**Hand-over note: visit to a car-park charging operator**

They run charging in multi-storey and open-air car parks, where wiring every bay costs too much. They want a self-driving charging trolley: a battery on wheels that goes to a parked car, is plugged in by the driver, and returns to a fixed charger. They would take 200 a year.

**Charging**
- 60 kW, 200 to 750 V DC, up to 150 A, plus 12 V, 10 A for the car.
- GB/T 20234.3 connectors, for giving and for taking charge.
- At least 95 kWh on board and at least 3.5 m of lead.

**Size and mass, everything included**
- At most 2.3 m long, 1.05 m wide and 1.9 m high.
- At most 1,500 kg, for the older decks.

**Driving**
- At least 4 km/h on the level.
- Climb a 15% ramp and hold on it.
- Turn round in a 6 m aisle without reversing.
- Driving forward at full speed, notice a person and stop within 1 m.

**The public**
- Plug and controls between 0.5 and 1.4 m high.
- People lean on things: whatever stands out from the body takes a 100 N push.

**Surroundings and service**
- Rain, and wet, salted floors; IP54.
- No single lift in service above 300 kg. That is what their lift table carries.

**Money**
- Works cost of at most €55,000 each.
- At most €30,000 for body tooling in all.

**Our side**
- We are a sheet-metal and welding shop with a handful of fitters. We have no press for deep panels.

---

**What the ramp and the deck ask**

I budget 1,300 kg: battery 720, chassis 260, cabinet 170, the rest 150. That is about 3.2 kN on each wheel. On a 15% ramp the slope pulls with 1,300 × 9.81 × 0.148 = 1.89 kN. On 300 mm tyres that is 284 N m at the driven axle.

**Decisions**

1. **Battery in three drawers.** 144 LFP cells of 230 Ah in series give 461 V and 106 kWh.
   - One flat layer of nine modules needs 9 × 0.904 × 0.174 = 1.42 m². It would fit the permitted floor area, but one pack then holds 620 kg of modules.
   - Two packs would each weigh about 360 kg, still over the lift table's 300 kg.
   - Three packs of three modules weigh about 240 kg each. They stack 252 mm apart and slide out sideways. The price is a high centre of gravity.

2. **Steered front wheels, not castors.** Two driven wheels at mid-length with castors 1.5 m apart would turn on the spot. At the foot of a 15% ramp, though, the driven wheels would hang 0.75 × 0.15 / 2 = 56 mm clear unless sprung that far. They also need two gearmotors. A 6 m aisle does not ask for a spin. At 30° on the inner wheel the radius at the rear axle is 0.89 / tan 30° + 0.25 = 1.79 m. The outermost corner, 1.27 m ahead and 0.47 m out, then sweeps 2.6 m.

3. **One motor on a solid rear axle.** Independent rear wheels would need jointed shafts. A solid axle on trailing arms takes one bought gearbox with a differential.
   - The 3 kW motor gives 9.5 × 34.2 × 0.95 = 309 N m at the wheels.
   - Peak torque is limited to 560 N m, under the gearbox's 600.
   - The spring-applied parking brake holds 16 × 34.2 = 547 N m.
   - Each axle bearing, a 6206, carries 3.2 × 318 / 252 = 4.0 kN.
   - The trailing arms are 6 mm S355 plates in pairs. Braking stresses them to about 143 MPa at the damper bolt.

4. **Front corners.** Double wishbones of 12 mm S355 hang between two 8 mm bulkheads, which webs close to a box. All four wheels use the same bought coil-over damper. The knuckle and stub axle are milled and turned from one block, so no weld carries the wheel.

5. **Steering.** Turning at a standstill takes an estimated 80 N m at each pivot, or 1,430 N on the rack. On a pinion of 17 mm radius that is 24 N m, against the worm gearmotor's rated 28. The service brake must be off meanwhile, so this is done on the level only; on a slope the robot steers while rolling.

6. **Discs on all four wheels.** A 24 V electric cylinder pushes a 19 mm master cylinder with 1.5 kN, which makes 5.3 MPa. A 32 mm piston then gives 4.25 kN, and 4.25 × 2 × 0.4 × 0.079 = 0.27 kN m per wheel. The safety relay's dropping applies the discs and the parking brake.

7. **Tube cabinet with lift-off doors.** The frame is 40 × 40 × 3 tube, and the skins are 1.5 mm DC01. A one-piece hinged side door would sweep 1.5 m into the aisle. Each door therefore stands on three pins. Unlocked, it leans out onto two hooks until it is lifted away, and the whole side is open for the packs.

8. **Two forming tools for the whole body.** Injection tools this large would break the €30,000 limit, and we cannot press deep steel panels. The end covers and the bumper fascias are vacuum-formed in ASA. Front and rear share one tool for each. The fascias are alike, and routing and drilling make the covers differ. Flat or simply folded sheet does most of the rest.

9. **The chiller's air kept out of the cabinet.** The chiller must shed 7 kW. At a 15 K rise that takes 7 / (1.2 × 1.005 × 15) = 0.39 m³/s. Blown through the cabinet, this air would carry rain onto live parts. Two sealed ducts lead it in and out through the front cover instead. Coolant passes the three cold plates and then both converters.

10. **Power and lead.** Two liquid-cooled 30 kW converters feed the plug. The lead has two 16 mm² cores to a pole and measures 24 mm across. It hangs in two turns of about 1.8 m on a saddle. A gland and a clamp pass any tug into steel, not into the plastic cover.

11. **Seeing people.** A safety scanner on the leading bumper watches 1.5 m ahead. Lidars, cameras and ultrasonic heads serve navigation. Reversing is held to 0.3 m/s, but even that can crush someone against a parked car. A second safety scanner on the rear bumper therefore watches 0.5 m behind it. From 0.3 m/s the robot should stop in at most 0.8 × 0.3 / 1.37 = 0.18 m. The holstered gun stands out 0.1 m beyond the scanner, which leaves 0.5 − 0.1 − 0.18 = 0.22 m. This field counts whichever way the robot drives, so it must be parked with more than 0.5 m clear behind it; whether the bays allow that is still to be asked. As drawn, the front field's plane, 0.17 m up, meets a 15% ramp 0.17 / 0.15 = 1.13 m past the foot and stops the robot. In a U-turn, fields as wide as the robot sweep 3.7 + 2.5 = 6.2 m. Fields that switch safely with speed must be added before release.

**Cables and hoses**

- Pack power plugs face the service end and coolant couplings the other, so no coupling sits over a plug.
- The motor leads hang in a loop ahead of the swinging axle.
- Each axle has its own brake circuit.

**How the pieces are made**

- Frames: sawn tube, welded. Holes that must line up are drilled through jigs after welding.
- Skins, brackets, wishbones and arms: laser-cut, and folded where needed. Edges that hands meet are broken.
- Hubs and shafts: turned. Bearing seats on the shafts are ground.
- Covers and fascias: vacuum-formed, then routed.
- Lidar arms, camera hood and board cover: sintered PA12, since 200 a year would not repay moulds.
- Bought complete: battery modules, converters, chiller, gearbox, motor, dampers, calipers, sensors.

**Order of assembly**

1. Weld, drill and coat the chassis. Bolt on the steering box, front corners and rear axle.
2. Fit wheel liners, the electrical tray and the wheels.
3. Bolt on the cabinet frame.
4. Slide in the packs from the side, lowest first.
5. Fit chiller, converters, switchgear and computers.
6. Screw on the end covers, built up on the bench, through the door openings. Then fit the fascias.
7. Fit doors, skirts, roof and mast. Fill, test and holster the plug.

For service, a door comes off after three quarter-turns and a pull on its earth tab, and a skirt after four screws and its sensor leads.

**Check against the brief**

| Target | Verdict |
|---|---|
| 60 kW, 200–750 V, 150 A | Met by rating: 2 × 30 kW, 2 × 100 A; the coiled lead's heating at 150 A to be worked out |
| 12 V, 10 A | Met by rating: 12.5 A supply |
| GB/T 20234.3 | Met: plug and inlet bought to it |
| 95 kWh | Met: 106 |
| 3.5 m of lead | About 4.2 m estimated; to be measured |
| 2.3 × 1.05 × 1.9 m | Met: 2.06 × 0.94 × 1.65 |
| 1,500 kg | 1,300 estimated; to be weighed |
| 4 km/h | Met: 4.9 |
| 15% ramp | Missed as drawn: the front scanner stops it at the foot. Holding torque met: 547 N m; grip when wet to be tested. Climbing leaves only 25 N m of rated torque for rolling resistance, and solid tyres at 0.02 take 38: the motor's heating must be worked out, or a stronger one fitted; long climbs to be tested. Holding missed if the 24 V fails on the move with a driven wheel in the air |
| 6 m aisle | Body fits: 5.2 m circle. Missed with the scanners' fields: 6.2 m |
| Stop within 1 m | 0.8 m expected; to be tested |
| Plug and controls 0.5–1.4 m | Met: 0.58 to 1.20 |
| 100 N push | To be tested |
| IP54 | To be tested. Salt not shown: the blackened hubs need a better coating |
| 300 kg lift | About 240 estimated; to be weighed |
| €55,000 each | Not costed; served by the single drive and bought units; to be priced before release |
| €30,000 tooling | Not costed; served by the two shared tools; quotes needed |

**Weak spots**

- The rear axle cannot roll. Ramps must be entered square, and ground twisted by more than about 50 mm lifts a driven wheel. With an open differential, that wheel takes the drive and the parking brake with it; the discs still hold. The operator must still say whether his ramps allow this; if not, the axle must be made to roll.
- The packs' middle lies 0.82 m up on a wheelbase of 0.89 m. A hard stop throws weight forward, and each front wheel may then carry about 5 kN instead of 3.2. Hard stops, downhill above all, are to be tested.
- Towing means taking off the left skirt to wind the brake cylinder back.

The gravest: the disc brakes depend on the 24 V battery. The spring-applied parking brake backs them up, but not with a driven wheel in the air: on a ramp the robot then rolls away if the 24 V fails before the discs are on. At a standstill on a slope the discs therefore stay on, locked without current by the cylinder's own holding brake, and the robot steers there only while rolling. For a robot on the move the need is missed. Before release, a spring must apply the discs and current only let them off. The spring and its room, the time it takes to push the cylinder out and the release for towing have still to be worked out. The model doesn't have this change: it still has discs applied by the electric cylinder.

design.py (build123d, millimetres) builds the pieces and their assembly, and ends with product, the parts list, where each made piece names the folder of its shop programs. Its other words: bodies: what moves as one, the first standing still; joins: how the copies of a body hold; joints: a tree, each at 0 in the pose drawn; stops: copies that meet at the end of a range; loops: pins that close a linkage; couples: gears, screws, belts and cables; followers: pushed along until they touch; rolls: how it runs on the floor; springs: their two ends; cables: drawn only; order: each copy with the way it comes from, and how far; show: about six seconds of the product at work; along: threaded on before the wire is fixed; bends: pressed aside as the other moves; yearly: how many are made in a year; spec: the ratings, loads, sizes and flows of such a product; drives: what moves each axis; unit: two parts of one bought reducer or screw. Part 1 of 6:

FILE: design.py
"""Autonomous mobile DC charger. +x points to the service end (the rear), -y is the robot's left."""

import functools
import math

from build123d import *


SIDES = (-1, 1)

# Body
FRAME_X, BODY_Y = 740, 380  # half length of both frames, half width over the skin
DECK, ROOF = 410, 1400
SKIN, PLATE = 1.5, 2  # cabinet sheet, chassis sheet
EDGE_BREAK = 0.3  # on the cut edges that a hand meets; sheets too large or too limp to tumble are brushed flat
FRONT_AXLE, REAR_AXLE, AXLE_Z = -470, 420, 150
TYRE_D, TYRE_Y = 300, (305, 375)

# Doors
DOOR_Z, DOOR_DEPTH = (427, 1389), 19
LOCK_XS, LOCK_Z = (-600, 0, 600), 1252
LOCK_HOLE, LOCK_FLATS = 22.5, 20.1  # the standard cut-out for quarter-turn locks
LOUVRE_X, LOUVRE_Z, LOUVRE_DEPTH = (-657, -417), (526, 707), 17
SLAT_Z, SLAT_PITCH, SLATS = 542, 43, 4
DOOR_PIN_XS, DOOR_PIN_Y = (-600, 0, 600), 368
HOOK_XS, HOOK_Z, HOOK_REACH = (-650, 650), 1230, 58

# Skirts
SKIRT_Z, SILL_Z = 128, 156  # lower edge outside and between the wheels
ARCH_R, ARCH_Z, FLARE_W, FLARE_OUT = 210, 142, 26, 25
FLARE_TILT = 3.8
SKIRT_SCREW_XS, SKIRT_SCREW_Z = (-600, -217, 217, 600), 397
SONAR_XS, SONAR_Z, SONAR_PITCH, SONAR_HOLE = (-208, 142), 221, 29, 18
MARKER_AT = (-728, 250)

# End covers and fascias: x runs out from the frame's end, z from the floor
COVER_T, COVER_X, SEAM, BOND = 3, 123, 0.5, 0.15
COVER_SIDE = [(0, 411), (10, 411.6, 12), (COVER_X, 494, 40), (COVER_X, 1297, 40), (25, 1398.5, 20), (0, ROOF)]
COVER_PLAN = [(0, 377.7), (10, 377.4, 25), (COVER_X + 20, 314)]
FASCIA_X, LAMP_DEPTH = 122, 8
FASCIA_SIDE = [(0, 126), (18, 127, 20), (FASCIA_X + 20, 163), (FASCIA_X + 20, 346), (20, 408, 20), (0, 409)]
FASCIA_PLAN = [(0, 377.7), (17, 377, 8), (80, 325, 12), (FASCIA_X, 172, 80), (FASCIA_X, 0)]
LAMP_FIELD = [(0, 231), (190, 231, 40), (305, 209, 24), (305, 355, 24), (190, 333, 40), (0, 333)]
LAMP_Z, LAMP_W = 282, 8
FASCIA_SONAR_YS, FASCIA_SONAR_Z = (219, 248), 185
CAMERA_Y, CAMERA_Z = -76, 249
CAMERA_BODY, CAMERA_PLAY = (124, 18, 30), 0.6  # behind its bezel, and what its slot in the fascia is larger
SCANNER, SCANNER_Z, SCANNER_SPACER = (107, 80, 117), 188, (5.3, 10, 15)  # on each fascia

# Service end
NICHE_Y, NICHE_Z, NICHE_BACK, NICHE_LIP = 132, (902, 1237), 92, 9
SCREEN_AT, SCREEN_CUT = (24, 1119), (160, 104)
BUTTON_HOLE = 22.5  # 22 mm panel devices, IEC 60947-5-1
START_AT, LAMP_AT, SWITCH_AT, STOP_AT = (-270, 1167), (-198, 1167), (-204, 1090), (218, 1167)
SOCKET_Y, SOCKET_Z, SOCKET_CUT, SOCKET_HOLES = 94, 686, 96, 108
HANGER_X, HANGER_Z, HANGER_H, HANGER_POST_Y = 210, 822, 124, 120
GLAND_Y, GLAND_DOWN = -200, 66  # across, and down the lower slope
GLAND_THREAD, GLAND_HOLE = 50, 51  # M50 x 1.5, EN 60423
HOOD_X, HOOD_Z = (34, 72), 1386
LENS_AT, LENS_DIP = (62, 1378), 15  # the rear camera's back, and how far it looks down
ANTENNA_Y, ANTENNA_UP = 169, 69
ARM_X, ARM_Z, ARM_OUT = (42, 114), 584, 470
MAST_X, MAST_D, MAST_H, MAST_PCD = -232, 125, 163, 105

# Cabinet frame
TUBE, TUBE_WALL, RACK_Y, PANEL_T = 40, 3, 358, 3
STATIONS = (-720, -520, 570, 720)  # posts and cross rails
FLOOR, RACK_TOP = DECK + PLATE, ROOF - 4
POST_H = RACK_TOP - FLOOR - 2 * TUBE
FOOT_XS, FOOT_Y = (-670, -315, 128, 670), 288
FRAME_HOLE = 6.4  # for the M5 screws that hold a sheet on the frame, whose own holes are drilled in a jig after welding
PACK_X, PACK_Z, PACK_PITCH, PACK_BOLTS = 25, 456, 252, (1010, 530)

# Cooling. The chiller breathes through the front cover, by two ducts that are sealed from the cabinet
DUCT, DUCT_ZS, DUCT_L, DUCT_RIM = (520, 260), (665, 955), 71, 20  # in below, out above
DUCT_SEAL, DUCT_GAP = 15, 11  # hollow sponge: its width and free height, and its height when squeezed
VENT_SLOT, VENT_PITCH, VENT_COUNT = (74, 11), (84, 17), (6, 15)  # 0.07 m2 to a duct
FAN_Y, FAN_Z, FAN_SLOT = 85, 1190, (130, 10)  # two fans draw the cabinet's own air in through the door louvres

# Battery packs: three modules of sixteen 230 Ah cells each
CELL, CELLS, END_PLATE = (54, 174, 204), 16, 20
MODULE_X, MODULE_PITCH, TERMINAL_H = -16, 180, 208
MODULE_BOLT_YS = (65, 50)  # at the plus and at the minus end, so that a module bolts down only the right way round
COLD_PLATE, COLD_COVER, CHANNEL = (1040, 590, 11.5), 2, (18, 6)  # the groove's width and depth, with its lid
LID_SEAT = 22
TUB_X, TUB_Y, TUB_H, TUB_WALL = 480, 276, 214, 4  # half length and half width over the walls
TUB_RIM, RIM_GROOVE = (998, 590, 8), (9, 3.5)

# Chassis frame
CHASSIS_Y, RAIL_H = BODY_Y - PLATE, 60
RAIL_Z = DECK - RAIL_H
BULKHEAD_X, BULKHEAD_T = 77, 8  # inner faces, each side of the front axle
BEAM_L = 2 * BULKHEAD_X
TRAY_X, TRAY_Z, TRAY_T = (-256, 148), 139, 3

# Suspension
PIVOT_Y, KINGPIN_Y, BALL_ZS = 110, 252, (105, 229)
ARM_T, PIVOT_TUBE, PIN_D, PIN_PLAY, BUSH_D, BUSH_FLANGE = 12, 32, 16, 0.04, 22, 3
PIVOT_HOLE, SLEEVE_BORE, END_PLAY = 10.2, 11, 0.8  # an M10 bolt clamps each sleeve between its cheeks
SHIM_T = 1.5  # at each end of a sleeve; the shims take up what the welded cheeks stray
SWING_X, SWING_Y, HANGER_X_REAR = 185, 190, 178
EYE_H, EYE_W, DAMPER_TRAVEL, BUMP_STOP = 28, 36, 16, (32, 29)
FRONT_EYES = ((167, RAIL_Z - EYE_H), (195, BALL_ZS[0] + ARM_T / 2 + EYE_H))  # y and z, top and bottom
DAMPER_L = math.dist(*FRONT_EYES)
REAR_EYES = ((335, RAIL_Z - EYE_H), (335, RAIL_Z - EYE_H - DAMPER_L))  # x and z
STABILISER = (SWING_X + 70, AXLE_Z - 14)

# Steering
RACK_X, RACK_Z, RACK_D, RACK_TRAVEL, RACK_BALL_Y = 112, 162, 25, 55, 144
MODULE, TEETH, RACK_PITCH_LINE = 2, 17, 8.5
PINION_R = MODULE * TEETH / 2
PINION_Z = RACK_Z + RACK_PITCH_LINE + PINION_R
STEER_ARM = (-RACK_X, 33)  # from the steering pivot; full lock is 30 deg on the inner wheel and 27 on the outer
STEER_BOX, STEER_BOLTS, BOOT_SEAT = (129, 90, 56), (90, 62), (42, 8.5)

# Wheel ends, measured out from the middle of the robot
KNUCKLE_Y, CALIPER_Y, HUB_Y, DISC_SEAT_Y, WHEEL_Y, HUB_NUT_Y, HUB_END_Y = 282, 290, 292, 316, 340, 343, 348
THREAD_L = 17  # beyond a hub nut's seat: two and a half turns stand out of the nut
DISC_D, DISC_T, SHIELD_T = 190, 3.8, 0.3
PISTON_R, CYLINDER = 79, (44, 26)  # the caliper's cylinder: its place, its diameter, and how far it reaches inboard
DISC_Y = DISC_SEAT_Y - DISC_T
WHEEL_PCD, DISC_PCD, RETAINER_PCD, FLANGE_PCD = 100, 73, 79, 100
RIM_D, RIM_BORE, CAP_Y = 240, 228, 364
GEARBOX_Y, FLANGE_Y, GEARBOX_TILT, LAY_X, INPUT_X, MOTOR_Y = 50, 62, 15, 85, 150, 66
FIRST_STAGE, SECOND_STAGE = 7.6, 4.5
BRAKE_STROKE = 30

# Inserts and seals
RIVET_HOLE, CLINCH_HOLE = {5: 7, 6: 9}, {5: 6.4, 6: 8.7}  # by the thread
GASKET_T, GASKET_GAP = 3, 2  # foam, free and squeezed
CONTACT_WASHER = (8.4, 18, 2)  # DIN 6796 for M8, pressed flat
COVER_SEAL, COVER_GAP = (12, 7), 4.5  # hollow sponge: its width and free height, and its height when squeezed


# ---------------------------------------------------------------- Features that the pieces share

X, Y, Z = Vector(1, 0, 0), Vector(0, 1, 0), Vector(0, 0, 1)
CUT = Mode.SUBTRACT
ABOUT = Rot(0, 0, 180)


def at(point, up=Z, along=None):
    """A place whose z axis points along up."""
    up = Vector(up)
    return Plane(point, x_dir=along or (Y if abs(up.normalized().X) > 0.9 else X - up.normalized() * up.normalized().X), z_dir=up).location


def across(y):
    """The upright plane at y, drawn in x and z; it extrudes toward -y."""
    return Plane.XZ.offset(-y)


def ring(count, d, start=0):
    return [(d / 2 * math.cos(math.radians(start + 360 * k / count)), d / 2 * math.sin(math.radians(start + 360 * k / count))) for k in range(count)]


def grid(u, v, centre=(0, 0)):
    return [(centre[0] + a * u / 2, centre[1] + b * v / 2) for a in SIDES for b in SIDES]


def pair(centre, spacing):
    return [(centre[0] + s * spacing / 2, centre[1]) for s in SIDES]


def both(half):
    """An outline (u, v, radius) completed by its mirror image about v = 0."""
    return [p for p in half if p[1]] + [(p[0], -p[1], *p[2:]) for p in reversed(half) if p[1]]


def shifted(path, by):
    """An open path moved to its left; its corner radii grow or shrink with it."""
    spots = [Vector(*p[:2]) for p in path]
    lefts = [Z.cross(b - a).normalized() for a, b in zip(spots, spots[1:])]
    out = []
    for p, spot, a, b in zip(path, spots, lefts[:1] + lefts, lefts + lefts[-1:]):
        moved = spot + (a + b) * (by / (1 + a.dot(b)))
        out.append((moved.X, moved.Y, *(r - by * math.copysign(1, a.cross(b).Z) for r in p[2:])))
    return out


def outline(plane, corners):
    """A sketch through corners (u, v) or (u, v, radius)."""
    if sum(a[0] * b[1] - a[1] * b[0] for a, b in zip(corners, corners[1:] + corners[:1])) < 0:
        corners = corners[::-1]
    with BuildSketch(plane) as sketch:
        Polygon(*[p[:2] for p in corners], align=None)
        for u, v, r in (p for p in corners if len(p) == 3):
            fillet(sketch.vertices().sort_by_distance((u, v, 0))[0], r)
    return sketch.sketch


def folded(plane, path, t, r=None):
    """The section of a folded sheet: path is one face, the metal lies to its left, r (or a corner's own) is the inside radius."""
    face = [path[0]]
    for a, b, c in zip(path, path[1:], path[2:]):
        turns_left = (b[0] - a[0]) * (c[1] - b[1]) > (b[1] - a[1]) * (c[0] - b[0])
        face.append((*b[:2], (b[2] if len(b) == 3 else r or t) + t * turns_left))
    face.append(path[-1])
    return outline(plane, face + shifted(face, t)[::-1])


def block(x, y, z, mode=Mode.ADD):
    """A box between the given limits."""
    with Locations((min(x), min(y), min(z))):
        Box(abs(x[1] - x[0]), abs(y[1] - y[0]), abs(z[1] - z[0]), align=(Align.MIN,) * 3, mode=mode)


def pad(plane, w, h, r, depth, centres=((0, 0),), mode=Mode.ADD):
    """Rounded rectangles, extruded from a plane."""
    with BuildSketch(plane) as sketch:
        with Locations(*centres):
            RectangleRounded(w, h, r) if r else Rectangle(w, h)
    extrude(sketch.sketch, abs(depth), dir=plane.z_dir * math.copysign(1, depth), mode=mode)


def boss(plane, d, depth, centres=((0, 0),), mode=Mode.ADD):
    """Circles, extruded from a plane."""
    with BuildSketch(plane) as sketch:
        with Locations(*centres):
            Circle(d / 2)
    extrude(sketch.sketch, abs(depth), dir=plane.z_dir * math.copysign(1, depth), mode=mode)


def band(plane, outer, inner, depth, centre=(0, 0), mode=Mode.ADD):
    """A frame between two rounded rectangles (w, h, r), extruded from a plane."""
    with BuildSketch(plane) as sketch:
        with Locations(centre):
            RectangleRounded(*outer)
            RectangleRounded(*inner, mode=CUT)
    extrude(sketch.sketch, abs(depth), dir=plane.z_dir * math.copysign(1, depth), mode=mode)


def holes(plane, d, depth, centres=((0, 0),)):
    boss(plane, d, depth, centres, CUT)


def turned(profile, mode=Mode.ADD, place=Location()):
    """A profile (diameter, z) or (diameter, z, radius), revolved about z."""
    add(revolve(outline(Plane.XZ, [(p[0] / 2, *p[1:]) for p in profile]), Axis.Z, mode=Mode.PRIVATE).moved(place), mode=mode)


def tube(w, h, wall, length):
    """Hollow section along x, w across and h high."""
    pad(Plane.YZ.offset(-length / 2), w, h, 2 * wall, length)
    pad(Plane.YZ.offset(-length / 2), w - 2 * wall, h - 2 * wall, wall, length, mode=CUT)


def break_edges(sheet, t):
    """Chamfers the cut edges that a sheet has so far, on both of its faces."""
    chamfer([edge for edge in creases(sheet.part, math.inf) if abs(edge.length - t) > 0.01], EDGE_BREAK)


def mirrored(piece, plane=Plane.XZ):
    with BuildPart() as part:
        add(piece)
        mirror(about=plane, mode=Mode.REPLACE)
    return part.part


def slope(a, b, along, y=0):
    """The plane on a cover's slope, so far from corner a toward b; z points out of the cover."""
    way = (Vector(b[0], 0, b[1]) - Vector(a[0], 0, a[1])).normalized()
    out = way.cross(Y)
    return Plane(Vector(a[0], y, a[1]) + way * along, x_dir=Y, z_dir=out * math.copysign(1, out.X))


def cheek(a, b, y, z, inset=0):
    """The upright plane through corners a and b of a cover's plan, at y and z; x runs from a toward b and z points out."""
    side = math.copysign(1, y)
    a, b = (Vector(p[0], side * p[1], z) for p in (a, b))
    way = (b - a).normalized()
    return Plane(a + (b - a) * ((y - a.Y) / (b.Y - a.Y)), x_dir=way, z_dir=Z.cross(way) * side).offset(-inset)


TOP_SLOPE = slope(COVER_SIDE[3], COVER_SIDE[4], ANTENNA_UP)
GLAND_SEAT = slope(COVER_SIDE[2], COVER_SIDE[1], GLAND_DOWN, GLAND_Y)
FACE = Plane.YZ.offset(COVER_X)
LENS_SEAT = Plane((LENS_AT[0], 0, LENS_AT[1]), x_dir=Y, z_dir=X.rotate(Axis.Y, LENS_DIP))
LENS_LEAD = TOP_SLOPE.to_local_coords(LENS_SEAT.origin)
FASCIA_SONARS = [cheek(*FASCIA_PLAN[2:4], s * y, FASCIA_SONAR_Z) for s in SIDES for y in FASCIA_SONAR_YS]


# ---------------------------------------------------------------- End covers and fascias, vacuum-formed in ASA

def prolonged(path, back):
    """A path whose two ends run on to x = -back."""
    a, b = ((-back, p[1] + (p[1] - q[1]) * (back + p[0]) / (q[0] - p[0])) for p, q in (path[:2], path[:-3:-1]))
    return [a, *path[1:-1], b]


def creases(body, back):
    """The sharp edges of a body, but for those of its back."""
    sides = {}
    for face in body.faces():
        for edge in face.edges():
            sides.setdefault(edge, []).append(face.normal_at(edge @ 0.5))
    return [edge for edge, normals in sides.items() if len(normals) == 2 and normals[0].dot(normals[1]) < 0.999 and (edge @ 0.5).X > 0.01 - back]


def plan_body(plan, inset, back):
    with BuildPart() as body:
        extrude(outline(Plane.XY, prolonged(shifted(both(plan)[::-1], inset), back)), ROOF + 20)
    return body.part


@functools.cache
def cover_body(inset=0, back=0):
    """The room that an end cover takes up, less inset all round."""
    side = shifted(COVER_SIDE, inset)
    with BuildPart() as body:
        extrude(outline(Plane.XZ, prolonged(side, back)), BODY_Y + 20, both=True)
        add(plan_body(COVER_PLAN, inset + BOND, back), mode=Mode.INTERSECT)
        fillet(creases(body.part, back), 7 - inset)
    return body.part


@functools.cache
def fascia_body(inset=0, back=0):
    """The room that a fascia takes up, with its sunk lamp field, less inset all round."""
    field = [(-y, z, *r) for y, z, *r in LAMP_FIELD[-2:0:-1]] + LAMP_FIELD[1:-1]
    with BuildPart() as recess:
        rim = outline(Plane.YZ.offset(FASCIA_X - 70), shifted([field[-1][:2], *field, field[0][:2]], 3 - inset)[1:-1])
        extrude(rim, 80, taper=-3)
        add(plan_body(FASCIA_PLAN[2:], LAMP_DEPTH + inset, back), mode=CUT)
        fillet([e for e in creases(recess.part, back) if (e @ 0.5).X < FASCIA_X], inset + 2)
    with BuildPart() as body:
        extrude(outline(Plane.XZ, prolonged(shifted(FASCIA_SIDE, inset), back)), BODY_Y + 20, both=True)
        add(plan_body(FASCIA_PLAN, inset, back), mode=Mode.INTERSECT)
        fillet(creases(body.part, back), 7 - inset)
        add(recess.part, mode=CUT)
        fillet(creases(body.part, back), 5 - inset)
    return body.part


PANEL_HOLES = [START_AT, LAMP_AT, SWITCH_AT, STOP_AT]
SOCKETS = [(s * SOCKET_Y, SOCKET_Z) for s in SIDES]
HANGER_POSTS = [(s * HANGER_POST_Y, HANGER_Z + z) for s in SIDES for z in (-42, 22)]
NICHE_MID, NICHE_H = sum(NICHE_Z) / 2, NICHE_Z[1] - NICHE_Z[0]
FANS = [(s * FAN_Y, FAN_Z) for s in SIDES]
FAN_VENTS = [(y, z + up) for y, z in FANS for up in range(-60, 61, 20)]
VENTS = [((i - (VENT_COUNT[0] - 1) / 2) * VENT_PITCH[0], z - (DUCT[1] - VENT_SLOT[1]) / 2 + j * VENT_PITCH[1]) for z in DUCT_ZS for i in range(VENT_COUNT[0]) for j in range(VENT_COUNT[1])]
ARM_SEATS = [cheek(*COVER_PLAN[1:], s * 347, ARM_Z) for s in SIDES]
ARM_SCREWS, HOOD_SCREWS = [(-27, 0), (27, 0)], [(-58, 44), (58, 44)]
SCANNER_LEAD = (0, SCANNER_Z + 7)
SCANNER_SCREWS = grid(80, 32, SCANNER_LEAD)
FRAME_LEAD, BAR_LEAD = (-NICHE_Y - 10, 1020), (152, LAMP_Z)
LAMP_SEATS = [cheek(*FASCIA_PLAN[2:4], s * 299, LAMP_Z, LAMP_DEPTH) for s in SIDES]


def make_rear_cover():
    with BuildPart() as cover:
        add(cover_body(0, -SEAM))
        add(cover_body(COVER_T, 10), mode=CUT)
        pad(FACE, 2 * NICHE_Y + 8, NICHE_H + NICHE_LIP + 6, 4, -10, [(0, NICHE_MID + 1 - NICHE_LIP / 2)], CUT)
        pad(FACE, SOCKET_CUT, SOCKET_CUT, 18, -10, SOCKETS, CUT)
        holes(FACE, BUTTON_HOLE, -10, PANEL_HOLES)
        holes(FACE, 21, -10, HANGER_POSTS)
        holes(FACE, 4.5, -10, [FRAME_LEAD])
        holes(GLAND_SEAT, GLAND_HOLE, -10)
        holes(TOP_SLOPE, 16.5, -10, [(s * ANTENNA_Y, 0) for s in SIDES])
        holes(TOP_SLOPE, 4.5, -10, HOOD_SCREWS)
        holes(TOP_SLOPE, 6, -10, [(0, LENS_LEAD.Y)])
    return cover.part


def make_front_cover():
    with BuildPart() as cover:
        add(cover_body(0, -SEAM))
        add(cover_body(COVER_T, 10), mode=CUT)
        with BuildSketch(FACE):  # the lowest slots lie level with each duct's floor and drain it
            with Locations(*VENTS):
                SlotOverall(*VENT_SLOT)
            with Locations(*FAN_VENTS):
                SlotOverall(*FAN_SLOT)
        extrude(amount=-10, mode=CUT)
        holes(FACE, BUTTON_HOLE, -10, [STOP_AT])
        for seat in ARM_SEATS:
            holes(seat, 4.5, -10, ARM_SCREWS)
            holes(seat, 12, -10)
    return cover.part


COVER_MID, COVER_WAY = (0, (DECK + 1 + ROOF) / 2), (644, 905, 6)


def make_cover_flange():
    """Bonded inside the rim of an end cover last of all, in a jig that sets it from the carrier's nuts; it presses the seal onto the cabinet's frame."""
    with BuildPart() as flange:
        band(Plane.YZ.offset(COVER_GAP), (748.2, 981.9, 4.2), COVER_WAY, COVER_T, COVER_MID)
    return flange.part


def make_cover_gasket():
    (wide, high), w, h = COVER_SEAL, 2 * RACK_Y - 24, RACK_TOP - FLOOR - 26
    with BuildPart() as gasket:
        band(Plane.YZ.offset(COVER_GAP), (w, h, wide + 6), (w - 2 * wide, h - 2 * wide, 6), -high, COVER_MID)
    return gasket.part


def make_arm_backing():
    """Spreads a lidar arm's load over the inside of the cover."""
    with BuildPart() as plate:
        pad(Plane.XY, 76, 150, 10, PLATE)
        holes(Plane.XY, 4.5, PLATE, ARM_SCREWS)
        holes(Plane.XY, 32, PLATE)  # the cable bears on the plastic only
    return plate.part


def camera_slot(plane, play, depth):
    """Lets a bumper camera's body through."""
    pad(plane, CAMERA_BODY[0] + play, CAMERA_BODY[1] + play, 4 + play / 2, depth, [(CAMERA_Y, CAMERA_Z)], CUT)


def make_fascia():
    with BuildPart() as fascia:
        add(fascia_body(0, -SEAM))
        add(fascia_body(COVER_T, 10), mode=CUT)
        for seat in FASCIA_SONARS:
            holes(seat, SONAR_HOLE, -10)
        holes(Plane.YZ.offset(FASCIA_X), 8, -20, [BAR_LEAD])  # lead
        camera_slot(Plane.YZ.offset(FASCIA_X), CAMERA_PLAY, -20)
        for seat in LAMP_SEATS:
            holes(seat, 6, -4, [(LAMP_W / 2, 0)])
        holes(Plane.YZ.offset(FASCIA_X), SCANNER_SPACER[1] + 2, -10, SCANNER_SCREWS)
        holes(Plane.YZ.offset(FASCIA_X), 8, -10, [SCANNER_LEAD])
    return fascia.part


def facet(plan, z, corners):
    """A white corner plate that lies on the cheek of a cover: a strip along the side, one bend, and the shaped leaf."""
    crease, far = Vector(*plan[1][:2]), Vector(*plan[2][:2])
    way = (far - crease).normalized()
    bend = crease - way * ((BODY_Y - PLATE - crease.Y) / -way.Y)
    leaf = Plane((bend.X, bend.Y, 0), x_dir=way, z_dir=way.cross(Z))
    with BuildPart() as plate:
        extrude(folded(Plane.XY.offset(z[0]), [(1, bend.Y), (bend.X, bend.Y, 8), tuple(bend + way * 140)[:2]], PLATE), z[1] - z[0])
        extrude(outline(leaf, [(-30, z[0] - 5), (8, z[0] - 5), (8, z[0]), *corners, (8, z[1]), (8, z[1] + 5), (-30, z[1] + 5)]), 30, both=True, mode=Mode.INTERSECT)
    return plate.part


def make_upper_facet_a():
    return facet(COVER_PLAN, DOOR_Z, [(23, DOOR_Z[0], 20), (118, 497, 36), (118, 1296, 36), (18, DOOR_Z[1], 20)])


def make_upper_facet_b():
    return mirrored(make_upper_facet_a())


def make_front_facet_a():
    with BuildPart() as plate:
        add(make_upper_facet_a())
        holes(ARM_SEATS[1], 4.5, PLATE, ARM_SCREWS)
        holes(ARM_SEATS[1], 12, PLATE)
    return plate.part


def make_front_facet_b():
    return mirrored(make_front_facet_a())


def make_lower_facet_a():
    return facet(FASCIA_PLAN, (SKIRT_Z, DECK - 1), [(75, 156, 16), (75, 375, 16)])


def make_lower_facet_b():
    return mirrored(make_lower_facet_a())


def make_reflector(d):
    with BuildPart() as disc:
        boss(Plane.XY, d, 1)
    return disc.part


# ---------------------------------------------------------------- Doors, skirts and roof; y = 0 is a skirt's outer face, the robot lies toward +y

LOUVRE_MID = (sum(LOUVRE_X) / 2, sum(LOUVRE_Z) / 2)
LOUVRE_W, LOUVRE_H = LOUVRE_X[1] - LOUVRE_X[0], LOUVRE_Z[1] - LOUVRE_Z[0]


def pan(w, h, depth, t):
    """A sheet of w by h on z = 0 with all four edges folded up."""
    # The corners are drawn open, as they leave the brake; they are then welded shut
    extrude(folded(across(h / 2 - 2.5 * t), [(-w / 2, depth), (-w / 2, 0), (w / 2, 0), (w / 2, depth)], t), h - 5 * t)
    extrude(folded(Plane.YZ.offset(2.5 * t - w / 2), [(-h / 2, depth), (-h / 2, 0), (h / 2, 0), (h / 2, depth)], t), w - 5 * t)


DOOR_MID = sum(DOOR_Z) / 2


def lock_cut_out():
    """Its two flats keep the lock's housing from turning."""
    with BuildSketch() as cut_out:
        Circle(LOCK_HOLE / 2)
        Rectangle(LOCK_FLATS, LOCK_HOLE + 1, mode=Mode.INTERSECT)
    return cut_out.sketch


def make_left_door(brushed=True):
    """Lies on its outer face; y runs down the door."""
    with BuildPart() as door:
        pan(2 * FRAME_X, DOOR_Z[1] - DOOR_Z[0], DOOR_DEPTH, SKIN)
        pad(Plane.XY, LOUVRE_W, LOUVRE_H, 0, SKIN, [(LOUVRE_MID[0], DOOR_MID - LOUVRE_MID[1])], CUT)
        if brushed:
            break_edges(door, SKIN)
        with BuildSketch():
            with Locations(*[(x, DOOR_MID - LOCK_Z) for x in LOCK_XS]):
                add(lock_cut_out())
        extrude(amount=SKIN, mode=CUT)
        holes(across(DOOR_MID - DOOR_Z[0]), 6, SKIN, [(x, BODY_Y - DOOR_PIN_Y) for x in DOOR_PIN_XS])
    return door.part


def make_right_door(brushed=True):
    return mirrored(make_left_door(brushed))


def make_door_hook():
    """Reaches in over the lock rail. An unlocked door leans out 3 degrees and hangs on its two hooks, clear of the roof, until it is lifted off."""
    with BuildPart() as hook:
        extrude(folded(Plane.XZ, [(0, 25), (0, 0), (HOOK_REACH, 0), (HOOK_REACH, -17)], PLATE), 10, both=True)
    return hook.part


def make_door_pin():
    """Its point finds the sill's hole from 3 mm aside."""
    with BuildPart() as pin:
        turned([(0, -1.5), (12, -1.5), (12, 0), (6, 0), (6, 7), (1, 14), (0, 14)])
    return pin.part


def make_louvre_box(brushed=True):
    with BuildPart() as box:
        pan(LOUVRE_W + 2 * SKIN, LOUVRE_H + 2 * SKIN, LOUVRE_DEPTH, SKIN)
        with BuildSketch():  # the slots keep fingers out
            with GridLocations(45, SLAT_PITCH / 3, 5, 3 * SLATS):
                SlotOverall(41, 10)
        extrude(amount=SKIN, mode=CUT)
        if brushed:
            break_edges(box, SKIN)
    return box.part


def make_louvre_slat(brushed=True):
    with BuildPart() as slat:
        extrude(folded(Plane.YZ, [(0, 0), (7, 0), (15, 34)], SKIN), LOUVRE_W / 2, both=True)
        if brushed:
            break_edges(slat, SKIN)
    return slat.part


def make_filter_mat():
    with BuildPart() as mat:
        pad(Plane.XY, LOUVRE_W - 4, LOUVRE_H - 4, 6, 3)
    return mat.part


DOOR_SEAL_W, DOOR_SEAL_H = 20, 24.5  # free; the frame squeezes it to 20.5


def make_door_seal():
    w, h = 2 * FRAME_X - 10, DOOR_Z[1] - DOOR_Z[0] - 10
    with BuildPart() as seal:
        band(Plane.XY, (w, h, DOOR_SEAL_W + 5), (w - 2 * DOOR_SEAL_W, h - 2 * DOOR_SEAL_W, 5), DOOR_SEAL_H)
    return seal.part


def make_cam_lock():
    """Quarter-turn lock with a square drive, for the cut-out of 22.5 x 20.1."""
    with BuildPart() as lock:
        turned([(0, -22), (22, -22), (22, 0), (38, 0), (38, 2), (31, 5), (24, 5), (24, 1), (0, 1)])
        pad(Plane.XY.offset(1), 11, 11, 2, 7)
        pad(Plane.XY, 4, 22, 0, -22, pair((0, 0), LOCK_FLATS - 0.2 + 4), CUT)
    return lock.part


def make_lock_cam():
    with BuildPart() as cam:
        extrude(outline(Plane.XY, [(-9, -9, 4), (40, -8, 6), (40, 8, 6), (-9, 9, 4)]), -3)
    return cam.part


def make_ring_nut():
    with BuildPart() as nut:
        with BuildSketch():
            RegularPolygon(13.5, 6, major_radius=False)
            Circle(11, mode=CUT)
        extrude(amount=4)
    return nut.part


def make_skirt(brushed=True):
    hem = [(-FRAME_X, SKIRT_Z), (FRONT_AXLE, SKIRT_Z), (FRONT_AXLE, SILL_Z), (REAR_AXLE, SILL_Z), (REAR_AXLE, SKIRT_Z), (FRAME_X, SKIRT_Z)]
    with BuildPart() as skirt:
        extrude(outline(Plane.XZ, [*hem, (FRAME_X, DECK - 1), (-FRAME_X, DECK - 1)]), -PLATE)
        holes(Plane.XZ, 2 * ARCH_R + 2, -PLATE, [(FRONT_AXLE, ARCH_Z), (REAR_AXLE, ARCH_Z)])
        if brushed:
            break_edges(skirt, PLATE)
        holes(Plane.XZ, 6.6, -PLATE, [(x, SKIRT_SCREW_Z) for x in SKIRT_SCREW_XS])
        holes(Plane.XZ, SONAR_HOLE, -PLATE, [(x + s * SONAR_PITCH / 2, SONAR_Z) for x in SONAR_XS for s in SIDES])
    return skirt.part


FLARE_SECTION = [(0, 0), (FLARE_W, 0), (18, FLARE_OUT), (0, FLARE_OUT)]


def make_arch_flare():
    """Half a ring rolled from an aluminium section."""
    with BuildPart() as flare:
        revolve(outline(Plane.XZ, [(ARCH_R + u, v) for u, v in FLARE_SECTION]), Axis.Z, 180)
    return flare.part


def sonar_body(wall, length):
    """Its barb catches behind a wall."""
    d = SONAR_HOLE - 0.2
    return [(0, -length), (d, -length), (d, -wall - 3), (d + 1, -wall - 0.6), (d + 1, -wall - 0.2), (d, -wall - 0.2), (d, 0)]


def make_twin_sonar():
    with BuildPart() as sonar:
        with BuildSketch():
            SlotCenterToCenter(SONAR_PITCH, 24)
        extrude(amount=5)
        fillet(sonar.edges().group_by(Axis.Z)[-1], 1.5)
        heads = [(s * SONAR_PITCH / 2, 0) for s in SIDES]
        for u, v in heads:
            turned([*sonar_body(PLATE, 16), (0, 0)], place=Pos(u, v))
        holes(Plane.XY.offset(5), 15, -2, heads)
    return sonar.part


def make_bumper_sonar():
    with BuildPart() as sonar:
        turned([*sonar_body(COVER_T, 20), (23, 0), (21, 3), (15, 3), (15, 2), (0, 2)])
    return sonar.part


ROOF_XS, ROOF_YS = range(STATIONS[0], STATIONS[-1] + 1, 160), (-168, 0, 168)
ROOF_SCREWS = [(x, s * (RACK_Y - TUBE / 2)) for x in ROOF_XS for s in SIDES] + [(x, y) for x in STATIONS[::3] for y in ROOF_YS]
ROOF_Z, MAST_HOLE = RACK_TOP + GASKET_GAP, 60  # underside


def make_roof(brushed=True):
    with BuildPart() as roof:
        extrude(folded(Plane.YZ, [(BODY_Y, -6.5), (BODY_Y, SKIN), (-BODY_Y, SKIN), (-BODY_Y, -6.5)], SKIN), FRAME_X, both=True)
        if brushed:
            break_edges(roof, SKIN)
        holes(Plane.XY, FRAME_HOLE, SKIN, ROOF_SCREWS)
        holes(Plane.XY, 6.6, SKIN, [(MAST_X + x, y) for x, y in ring(4, MAST_PCD, 45)])
        holes(Plane.XY, MAST_HOLE, SKIN, [(MAST_X, 0)])
    return roof.part


def make_roof_gasket():
    with BuildPart() as gasket:
        band(Plane.XY, (2 * FRAME_X - 8, 2 * RACK_Y - 8, 6), (2 * FRAME_X - 72, 2 * RACK_Y - 72, 6), GASKET_T)
        holes(Plane.XY, 11, GASKET_T, ROOF_SCREWS)
    return gasket.part


def make_mast_bearer():
    """Channel across the roof's underside, which is z = 0."""
    with BuildPart() as bearer:
        extrude(folded(Plane.XZ, [(85, -27), (85, 0), (-85, 0), (-85, -27)], PLATE), RACK_Y - TUBE - 6, both=True)
        holes(Plane.XY, 6.6, -PLATE, ring(4, MAST_PCD, 45))
        holes(Plane.XY, MAST_HOLE + 16, -PLATE)
    return bearer.part


# ---------------------------------------------------------------- Mast and sensors

MAST_BORE = 85
MAST_PROFILE = [(MAST_BORE, 0), (MAST_D, 0), (MAST_D, MAST_H - 1), (MAST_D - 2, MAST_H), (MAST_BORE + 1, MAST_H), (MAST_BORE, MAST_H - 0.5)]


def make_mast():
    with BuildPart() as mast:
        turned(MAST_PROFILE)
        holes(Plane.XY, 6, 20, ring(4, MAST_PCD, 45))
        holes(across(MAST_D / 2), 6, MAST_D / 2, [(0, MAST_H - 12)])  # set screw
    return mast.part


def make_mast_lidar():
    """Its cage, with six windows, on a spigot that takes the mast's bore."""
    with BuildPart() as lidar:
        turned([(0, -25), (MAST_BORE - 0.1, -25), (MAST_BORE - 0.1, 0), (90, 0), (90, 82, 5), (0, 82)])
        holes(Plane.XY.offset(9), 85, 62)
        for k in range(6):
            pad(Plane.YZ.rotated((0, 0, 60 * k - 21)), 19, 62, 2, 50, [(0, 40)], CUT)
    return lidar.part


def make_lidar_window():
    with BuildPart() as window:
        boss(Plane.XY, 85, 62)
    return window.part


SMALL_LIDAR_SCREWS = [(-17, 0), (17, 0)]


def make_small_lidar():
    """Hangs head down from z = 0."""
    with BuildPart() as lidar:
        turned([(0, 0), (48, 0), (48, -12), (46, -12), (46, -19), (44, -19), (40, -29, 8), (0, -29)])
        holes(Plane.XY, 4, -9, SMALL_LIDAR_SCREWS)
    return lidar.part


PRINT_WALL = 2.5
ARM_LIDAR = (sum(ARM_X) / 2 + 4, ARM_OUT - 32)


def arm_body(inset):
    x0, x1, out = ARM_X[0] + inset, ARM_X[1] - inset, ARM_OUT - inset
    with BuildPart() as body:
        extrude(outline(Plane.XY.offset(ARM_Z), [(x0, 300), (x1, 300), (x1, out, 4 - inset), (x0, out, 4 - inset)]), 15 - inset, both=True)
        split(bisect_by=ARM_SEATS[1].offset(PLATE + 1.6 * inset))
    return body.part


def make_lidar_arm_a():
    seat, under = ARM_SEATS[1].offset(PLATE), Plane.XY.offset(ARM_Z - 15)
    spots = [(ARM_LIDAR[0] + u, ARM_LIDAR[1] + v) for u, v in SMALL_LIDAR_SCREWS]
    with BuildPart() as arm:
        add(arm_body(0))
        add(arm_body(PRINT_WALL), mode=CUT)
        pad(seat, 88, 30, 2, 4)
        boss(seat, 10, 17, ARM_SCREWS)
        boss(under, 13, 30, spots)
        holes(seat, 3.4, 14, ARM_SCREWS)
        holes(seat, 12, 5)
        holes(under, 10, PRINT_WALL, [ARM_LIDAR])
        holes(under, 4.5, 30, spots)
        holes(under.offset(9), 8, 30, spots)
    return arm.part


def make_lidar_arm_b():
    return mirrored(make_lidar_arm_a())


def hood_body(inset):
    front, w, top = Plane.YZ.offset(HOOD_X[0] + inset), 68 - inset, HOOD_Z + 26 - inset
    with BuildPart() as body:
        extrude(outline(front, [(-w, HOOD_Z - 50), (w, HOOD_Z - 50), (w, top, 24 - inset), (-w, top, 24 - inset)]), HOOD_X[1] - HOOD_X[0] - 2 * inset)
        fillet(body.edges().group_by(Axis.X)[-1].filter_by(lambda e: e.center().Z > HOOD_Z - 45), 3 - inset)
        pad(front, 96 + 2 * inset, 34 + 2 * inset, 10 + inset, 60, [(0, HOOD_Z)], CUT)
    return body.part


def make_camera_hood():
    with BuildPart() as hood:
        add(hood_body(0))
        add(hood_body(PRINT_WALL), mode=CUT)
        boss(TOP_SLOPE, 16, 15, HOOD_SCREWS)
        low, top = (LENS_SEAT.from_local_coords((0, v)) for v in (-10.5, 7))  # the camera's wedge
        extrude(outline(Plane.XZ, [(low.X, low.Z), (top.X, top.Z), (HOOD_X[0], top.Z), (HOOD_X[0], low.Z)]), 40, both=True)
        split(bisect_by=TOP_SLOPE)
        holes(TOP_SLOPE, 3.4, 12, HOOD_SCREWS)
        holes(TOP_SLOPE, 6, LENS_LEAD.Z + 6, [(0, LENS_LEAD.Y)])
    return hood.part


def make_rear_camera():
    with BuildPart() as camera:
        pad(Plane.XY, 80, 14, 3, 7)
        holes(Plane.XY.offset(7), 9, -1)
    return camera.part


def make_antenna():
    with BuildPart() as antenna:
        turned([(0, -14), (16, -14), (16, 0), (76, 0), (74, 3), (0, 3)])
    return antenna.part


def make_antenna_nut():
    with BuildPart() as nut:
        with BuildSketch():
            RegularPolygon(11, 6, major_radius=False)
            Circle(8, mode=CUT)
        extrude(amount=4)
    return nut.part


def make_bumper_camera():
    """Its bezel is bonded onto the lamp field, all round the slot that its body stands in."""
    w, h, deep = CAMERA_BODY
    with BuildPart() as camera:
        pad(Plane.XY, 134, 22, 3, 4)
        pad(Plane.XY, w, h, 4, -deep)
    return camera.part


def make_safety_scanner():
    """Its back is z = 0. It hangs head down, and sweeps a plane 170 above the floor."""
    w, h, deep = SCANNER
    with BuildPart() as scanner:
        pad(Plane.XY, w, h, 4, 20)
        pad(across(h / 2), w, deep, 10, h / 2, [(0, deep / 2)])
        turned([(0, 0), (92, 0), (78, h / 2 - 5), (84, h / 2 - 5), (84, h / 2, 2), (0, h / 2)], place=at((0, 0, deep - 50), -Y))
        holes(Plane.XY, 5, 9, [(y, z - SCANNER_Z) for y, z in SCANNER_SCREWS])
    return scanner.part


def make_lamp_bar():
    """LED strip across the lamp field."""
    knee, end = FASCIA_PLAN[3], Vector(*FASCIA_PLAN[2][:2]) - Vector(*FASCIA_PLAN[3][:2])
    tip = (knee[0] + end.X * (266 - knee[1]) / end.Y, 266)
    floor = shifted([tip, knee, (knee[0], -knee[1], knee[2]), (tip[0], -tip[1])], -LAMP_DEPTH)
    with BuildPart() as bar:
        extrude(folded(Plane.XY, floor, 4), LAMP_W / 2, both=True)
    return bar.part


def make_corner_lamp():
    """LED strip laid as a C round one end of the lamp field; x runs toward the middle."""
    with BuildPart() as lamp:
        extrude(folded(Plane.XY, [(105, 46), (0, 66, 8), (0, -66, 8), (105, -46)], LAMP_W), 4)
    return lamp.part


# ---------------------------------------------------------------- Service end: x = 0 is the frame's end

def make_screen_frame():
    with BuildPart() as frame:
        pad(Plane.XY, 2 * NICHE_Y + 36, NICHE_H + 36, 36, 5)
        pad(Plane.XY, 2 * NICHE_Y + 0.6, NICHE_H + 0.6, 22, 5, mode=CUT)
        holes(Plane.XY, 4.5, 5, [(FRAME_LEAD[0], FRAME_LEAD[1] - NICHE_MID)])
    return frame.part


def make_frame_lamp():
    with BuildPart() as lamp:
        pad(Plane.XY, 2 * NICHE_Y + 26, NICHE_H + 26, 32, 3)
        pad(Plane.XY, 2 * NICHE_Y + 10, NICHE_H + 10, 24, 3, mode=CUT)
    return lamp.part


# Rain runs down the niche's floor and out over the frame, which is bedded in sealant on the floor's turned-down lip
NICHE_SILL = NICHE_Z[0] + 1
NICHE_PATH = [(COVER_X, NICHE_Z[1]), (NICHE_BACK, NICHE_Z[1]), (NICHE_BACK, 1006), (NICHE_BACK - 26, 1006), (NICHE_BACK - 26, 980), (COVER_X, NICHE_SILL), (COVER_X, NICHE_Z[0] - NICHE_LIP)]
NICHE_CUT = (NICHE_SILL + SKIN, NICHE_Z[1] + SKIN)  # where the carrier meets the floor and the top; the seam is welded all round


def make_screen_niche(brushed=True):
    with BuildPart() as niche:
        extrude(folded(Plane.XZ, NICHE_PATH[::-1], SKIN), NICHE_Y, both=True)
        if brushed:
            break_edges(niche, SKIN)
        pad(Plane.YZ.offset(NICHE_BACK), *SCREEN_CUT, 2, -SKIN, [SCREEN_AT], CUT)
        holes(Plane.YZ.offset(NICHE_BACK), 4.5, -SKIN, SCREEN_SCREWS)
    return niche.part


SCREEN_SCREWS = grid(SCREEN_CUT[0] - 20, SCREEN_CUT[1] + 12, SCREEN_AT)


def make_niche_cheek(brushed=True):
    with BuildPart() as plate:
        pad(Plane.XY, NICHE_CUT[1] - NICHE_CUT[0], COVER_X - NICHE_BACK + 30, 0, SKIN)
        if brushed:
            break_edges(plate, SKIN)
    return plate.part


HOOD_TILT = 16


def make_sun_hood(brushed=True):
    """Its roof falls outward; the origin is the middle of the roof's root."""
    w, drop = NICHE_Y, 150
    with BuildPart() as hood:
        extrude(folded(Plane.YZ, [(w, -drop), (w, 0, 21), (-w, 0, 21), (-w, -drop)], SKIN), 94)
        extrude(outline(Plane.XZ, [(94, -24), (48, -drop), (100, -drop - 5), (100, -24)]), NICHE_Y + 1, both=True, mode=CUT)
        extrude(outline(Plane.XZ, [(0, -24), (36, -drop), (-5, -drop - 5), (-5, -24)]), NICHE_Y + 1, both=True, mode=CUT)
        if brushed:
            break_edges(hood, SKIN)
    return hood.part


def make_touchscreen():
    with BuildPart() as screen:
        pad(Plane.XY, SCREEN_CUT[0] + 12, SCREEN_CUT[1] + 20, 3, 9)
        pad(Plane.XY, SCREEN_CUT[0] - 2, SCREEN_CUT[1] - 2, 2, -32)
        pad(Plane.XY.offset(9), 144, 86, 0, -1.5, mode=CUT)
        holes(Plane.XY, 4, 7, grid(SCREEN_CUT[0] - 20, SCREEN_CUT[1] + 12))
    return screen.part


def make_screen_glass():
    with BuildPart() as glass:
        pad(Plane.XY, 144, 86, 0, 1)
    return glass.part


def panel_device(head):
    """A 22 mm panel device with the given head."""
    with BuildPart() as device:
        turned([(0, -40), (20, -40), (20, -16), (22, -16), (22, 0), *head])
    return device.part


def make_start_button():
    return panel_device([(40, 0), (38, 4), (30, 5), (30, 3), (27, 3), (26, 8, 2), (0, 9)])


def make_ready_lamp():
    return panel_device([(27, 0), (27, 3), (22, 3), (20, 10, 5), (0, 10)])


def make_key_switch():
    with BuildPart() as switch:
        add(panel_device([(29, 0), (28, 10), (0, 10)]))
        pad(Plane.XY.offset(10), 7, 25, 2, 10)
    return switch.part


def make_stop_button():
    return panel_device([(22, 2), (30, 2), (30, 9), (36, 10), (36, 18, 4), (0, 20)])


def make_stop_ring():
    with BuildPart() as collar:
        turned([(22.3, 0), (72, 0), (70, 12), (64, 12), (60, 2), (22.3, 2)])
    return collar.part


GUN_NOSE, SOCKET_WELL = 64, 14  # GB/T 20234.3
LATCH_Z, LATCH_PIVOT, LATCH_ANGLE = 40, (30, 41.5), 4
CARRIER_X = COVER_X - COVER_T - PLATE  # inner face of the steel behind the cover


def socket(depth):
    """Stands on the back of the carrier at z = 0, and reaches through the cover."""
    top = COVER_X - CARRIER_X
    with BuildPart() as body:
        pad(Plane.XY, SOCKET_HOLES + 14, SOCKET_HOLES + 14, 8, -6)
        pad(Plane.XY.offset(top), SOCKET_CUT - 1, SOCKET_CUT - 1, 18, -SOCKET_WELL - 4)
        boss(Plane.XY, 78, -depth)
        pad(Plane.XY.offset(top), SOCKET_CUT - 5, SOCKET_CUT - 5, 16, -SOCKET_WELL, mode=CUT)
        holes(Plane.XY, 5.5, -6, grid(SOCKET_HOLES, SOCKET_HOLES))
    return body.part

def make_charge_inlet():
    floor = Plane.XY.offset(COVER_X - CARRIER_X - SOCKET_WELL)
    with BuildPart() as inlet:
        add(socket(70))
        boss(floor, 74, 8)
        holes(floor.offset(8), GUN_NOSE + 1, -34)
        boss(floor.offset(-26), GUN_NOSE - 8, 34)
        holes(floor.offset(8), 17, -28, [(-15, 0), (15, 0)])  # DC+, DC-
        holes(floor.offset(8), 10, -28, [(0, -18)])  # PE
        holes(floor.offset(8), 6, -28, [(0, 10), (0, 21), (-11, 18), (11, 18), (-13, -17), (13, -17)])  # CC, CAN, auxiliary supply
    return inlet.part


def make_gun_holster():
    floor = Plane.XY.offset(COVER_X - CARRIER_X - SOCKET_WELL)
    with BuildPart() as holster:
        add(socket(56))
        holes(floor, GUN_NOSE + 0.6, -40)
        extrude(outline(Plane.YZ.offset(-8), [(y, floor.origin.Z + z) for y, z in ((35.6, 0), (37, 0), (37, 9), (LATCH_Z - 0.5, 9), (LATCH_Z - 0.5, 10), (35.6, 13))]), 16)  # the latch hooks behind it
    return holster.part


GUN_CABLE, GUN_CORE = 24, 7  # five cores of 16 mm2, two to a pole and the earth, lie in a ring of 19 round the 12 V pair; the signal wires fill the gaps
GUN_TAIL, GUN_TAIL_WAY = Vector(160, 0, -97), Vector(0.4, 0, -0.92).normalized()


def make_charging_gun():
    """x = 0 is the cover's face."""
    rows = [((-SOCKET_WELL, 0, 0), X, 70), ((25, 0, 1), X, 71), ((66, 0, 0), (1, 0, -0.2), 72), ((106, 0, -23), (1, 0, -0.9), 58), ((136, 0, -59), (0.6, 0, -0.85), 48), (GUN_TAIL - GUN_TAIL_WAY * 12, GUN_TAIL_WAY, 48)]
    with BuildPart() as gun:
        for spot, way, d in rows:
            with BuildSketch(Plane(spot, x_dir=Y, z_dir=way)):
                Circle(d / 2)
        loft()
        with BuildPart() as handle:
            extrude(outline(Plane.XZ, [(40, 30), (150, 44, 60), (222, -34, 8), (160, -82), (120, -40), (40, 0)]), 15, both=True)
            extrude(outline(Plane.XZ, [(92, 13, 4), (141, 18, 30), (193, -32, 5), (163, -56, 5)]), 15, both=True, mode=CUT)
            fillet([e for e in handle.edges() if abs(e.center().Y) > 14], 6)
        turned([(0, -16), (54, -16), (56, 0, 3), (0, 0)], place=at(GUN_TAIL, GUN_TAIL_WAY, Y))
        turned([(0, 40), (GUN_NOSE - 2, 40), (GUN_NOSE, 38), (GUN_NOSE, 0), (0, 0)], place=at((-SOCKET_WELL, 0, 0), -X))
        block((16, 20), (-6, 6), (30, LATCH_Z))
        block((48, 52), (-6, 6), (30, LATCH_Z - 22 * math.tan(math.radians(LATCH_ANGLE))))
        for s in SIDES:
            pad(across(s * 6.2), 40, 18, 7, -s * 4, [(LATCH_PIVOT[0] + 4, 37)])
        boss(across(7), 3, 14, [LATCH_PIVOT])
    return gun.part


def make_gun_latch():
    with BuildPart() as latch:
        extrude(outline(Plane.XZ, [(-10, 2.5), (-10, -0.5), (-7, -2.5), (-5.3, -2.5), (-5.3, 0), (54, 0), (54, 7, 2), (42, 7, 3), (34, 2.5)]).moved(Pos(0, 0, LATCH_Z)), 6, both=True)
        boss(across(6), 7, 12, [LATCH_PIVOT])
        holes(across(6), 3.1, 12, [LATCH_PIVOT])
    return latch.part


def make_cable_gland():
    bore = GUN_CABLE + 0.5
    with BuildPart() as gland:
        turned([(bore, -16), (GLAND_THREAD, -16), (GLAND_THREAD, 0), (68, 0), (66, 18, 7), (42, 21), (42, 26), (47, 27), (47, 34, 3), (bore, 34)])
        holes(Plane((0, 0, 14), z_dir=(-0.5, 0.87, 0)).offset(24), 8, 12)  # the strain relief's screw
    return gland.part


def make_gland_nut():
    with BuildPart() as nut:
        with BuildSketch():
            RegularPolygon(30, 6, major_radius=False)
            Circle(GLAND_THREAD / 2, mode=CUT)
        extrude(amount=6)
    return nut.part


# A tug on the gun's cable goes from the gland and a clamp behind it into the steel carrier, and neither into the cover nor into the lugs
BRACKET_T, BRACKET_W, BRACKET_YS, BRACKET_TOP = 3, 84, (TUBE + PLATE - RACK_Y, GLAND_Y + 60), 590
CLAMP, CLAMP_SCREWS, CLAMP_DEPTH, CLAMP_BAR_T = (50, 30, 36), pair((0, 0), 33), 42, 6  # DIN 3015-1, group 3
CLAMP_SEAT = GLAND_SEAT.location * at((0, CLAMP[2] / 2, -CLAMP_DEPTH), -Y)


def make_gland_bracket():
    """Lies inside the cover's lower slope. One cheek laps the carrier's leg, and the other meets its face."""
    base, foot = GLAND_SEAT.offset(-COVER_T), 3 * BRACKET_T
    left, right = (y - GLAND_Y for y in BRACKET_YS)
    section = Plane(base.from_local_coords((0, -BRACKET_W / 2)), x_dir=Y, z_dir=base.y_dir)
    low, high = (base.from_local_coords((0, s * BRACKET_W / 2, -foot)) for s in SIDES)
    with BuildPart() as bracket:
        extrude(folded(section, [(left, foot), (left, 0), (right, 0), (right, foot)], BRACKET_T), BRACKET_W)
        for y, x in ((BRACKET_YS[0] + BRACKET_T, CARRIER_X - 3), (BRACKET_YS[1], CARRIER_X)):
            extrude(outline(across(y), [(low.X, low.Z), (high.X, high.Z), (x, CARRIER_Z[0]), (x, BRACKET_TOP), (x - 35, BRACKET_TOP, 20), (low.X, CARRIER_Z[0] - 10, 20)]), BRACKET_T)
        holes(base, GLAND_HOLE, -BRACKET_T)
    return bracket.part


def make_clamp_bar():
    """Welded between the bracket's cheeks."""
    with BuildPart() as bar:
        block([y - GLAND_Y - s * BRACKET_T for y, s in zip(BRACKET_YS, SIDES)], (-CLAMP[1] / 2, CLAMP[1] / 2), (-CLAMP_BAR_T, 0))
        holes(Plane.XY, 6, -CLAMP_BAR_T, CLAMP_SCREWS)
    return bar.part


def make_cable_clamp():
    w, d, h = CLAMP
    with BuildPart() as clamp:
        pad(Plane.XY, w, d, 6, h)
        holes(across(d / 2), GUN_CABLE, d, [(0, h / 2)])
        holes(Plane.XY, 6.6, h, CLAMP_SCREWS)
    return clamp.part


def make_hanger_plate(brushed=True):
    """Keeps the loops of cable on the saddle; its outer face is z = 0."""
    wing = Vector(math.cos(math.radians(21)), -math.sin(math.radians(21)))
    tip = Vector(216, 0) + wing * 62
    with BuildPart() as plate:
        extrude(folded(Plane.XZ, [(tip.X, tip.Y), (216, 0), (-216, 0), (-tip.X, tip.Y)], PLATE), HANGER_H / 2, both=True)
        for s in SIDES:
            leaf = Plane((s * 216, 0, 0), x_dir=(s * wing.X, 0, wing.Y), z_dir=(-s * wing.Y, 0, wing.X))
            pad(leaf.offset(5), 70, HANGER_H + 10, 0, -10, [(45, 0)], CUT)
            extrude(outline(leaf, [(10, -HANGER_H / 2), (60, -HANGER_H / 2, 44), (60, HANGER_H / 2, 44), (10, HANGER_H / 2)]), -PLATE)
        if brushed:
            break_edges(plate, PLATE)
    return plate.part


SADDLE_W = HANGER_X - COVER_X - PLATE - 2
SADDLE = [(204, -36), (190, 32, 56), (0, 59, 300), (-190, 32, 56), (-204, -36)]


def make_hanger_saddle(brushed=True):
    with BuildPart() as saddle:
        extrude(folded(Plane.XY, SADDLE, PLATE), -SADDLE_W)
        if brushed:
            break_edges(saddle, PLATE)
    return saddle.part


POST_L, POST_TAP = HANGER_X - CARRIER_X - 2 * PLATE, 22
POST_PROFILE = [(0, 0), (19, 0), (20, 0.5), (20, POST_L), (0, POST_L)]


def make_hanger_post():
    with BuildPart() as post:
        turned(POST_PROFILE)
        holes(Plane.XY, 8, POST_TAP)
    return post.part


HUB_EARS, HUB_PORTS, HUB_H = [(-66, 0), (66, 0)], [(u, v) for u in range(-44, 45, 22) for v in (-11, 11)], 26
PANEL_HUB_AT, FRONT_HUB_AT, BUMPER_HUB_X = (-230, 960), (-235, FAN_Z), 50


def make_sensor_hub():
    with BuildPart() as hub:
        pad(Plane.XY, 146, 24, 6, 4)
        pad(Plane.XY, 116, 48, 5, HUB_H - 8)
        boss(Plane.XY, 14, HUB_H, HUB_PORTS)
        holes(Plane.XY, 5.5, 4, HUB_EARS)
    return hub.part


POST_Z = (FLOOR + RACK_TOP) / 2
CARRIER_Z, CARRIER_SCREW_ZS = (522, 1272), [POST_Z + k * 340 for k in (-1, 0, 1)]
CARRIER_SCREW_X, CARRIER_LEG = -28.5, -42  # the screws go in from the door openings, through the corner posts, inside the door seals


def cover_carrier():
    """Steel backing of an end cover; its legs reach between the cabinet's end posts."""
    w = RACK_Y - TUBE
    with BuildPart() as carrier:
        extrude(folded(Plane.XY.offset(CARRIER_Z[0]), [(CARRIER_LEG, -w), (CARRIER_X + PLATE, -w), (CARRIER_X + PLATE, w), (CARRIER_LEG, w)], PLATE), CARRIER_Z[1] - CARRIER_Z[0])
        holes(across(w), CLINCH_HOLE[5], 2 * w, [(CARRIER_SCREW_X, z) for z in CARRIER_SCREW_ZS])
    return carrier.part


SOCKET_STUDS = [p for middle in SOCKETS for p in grid(SOCKET_HOLES, SOCKET_HOLES, middle)]
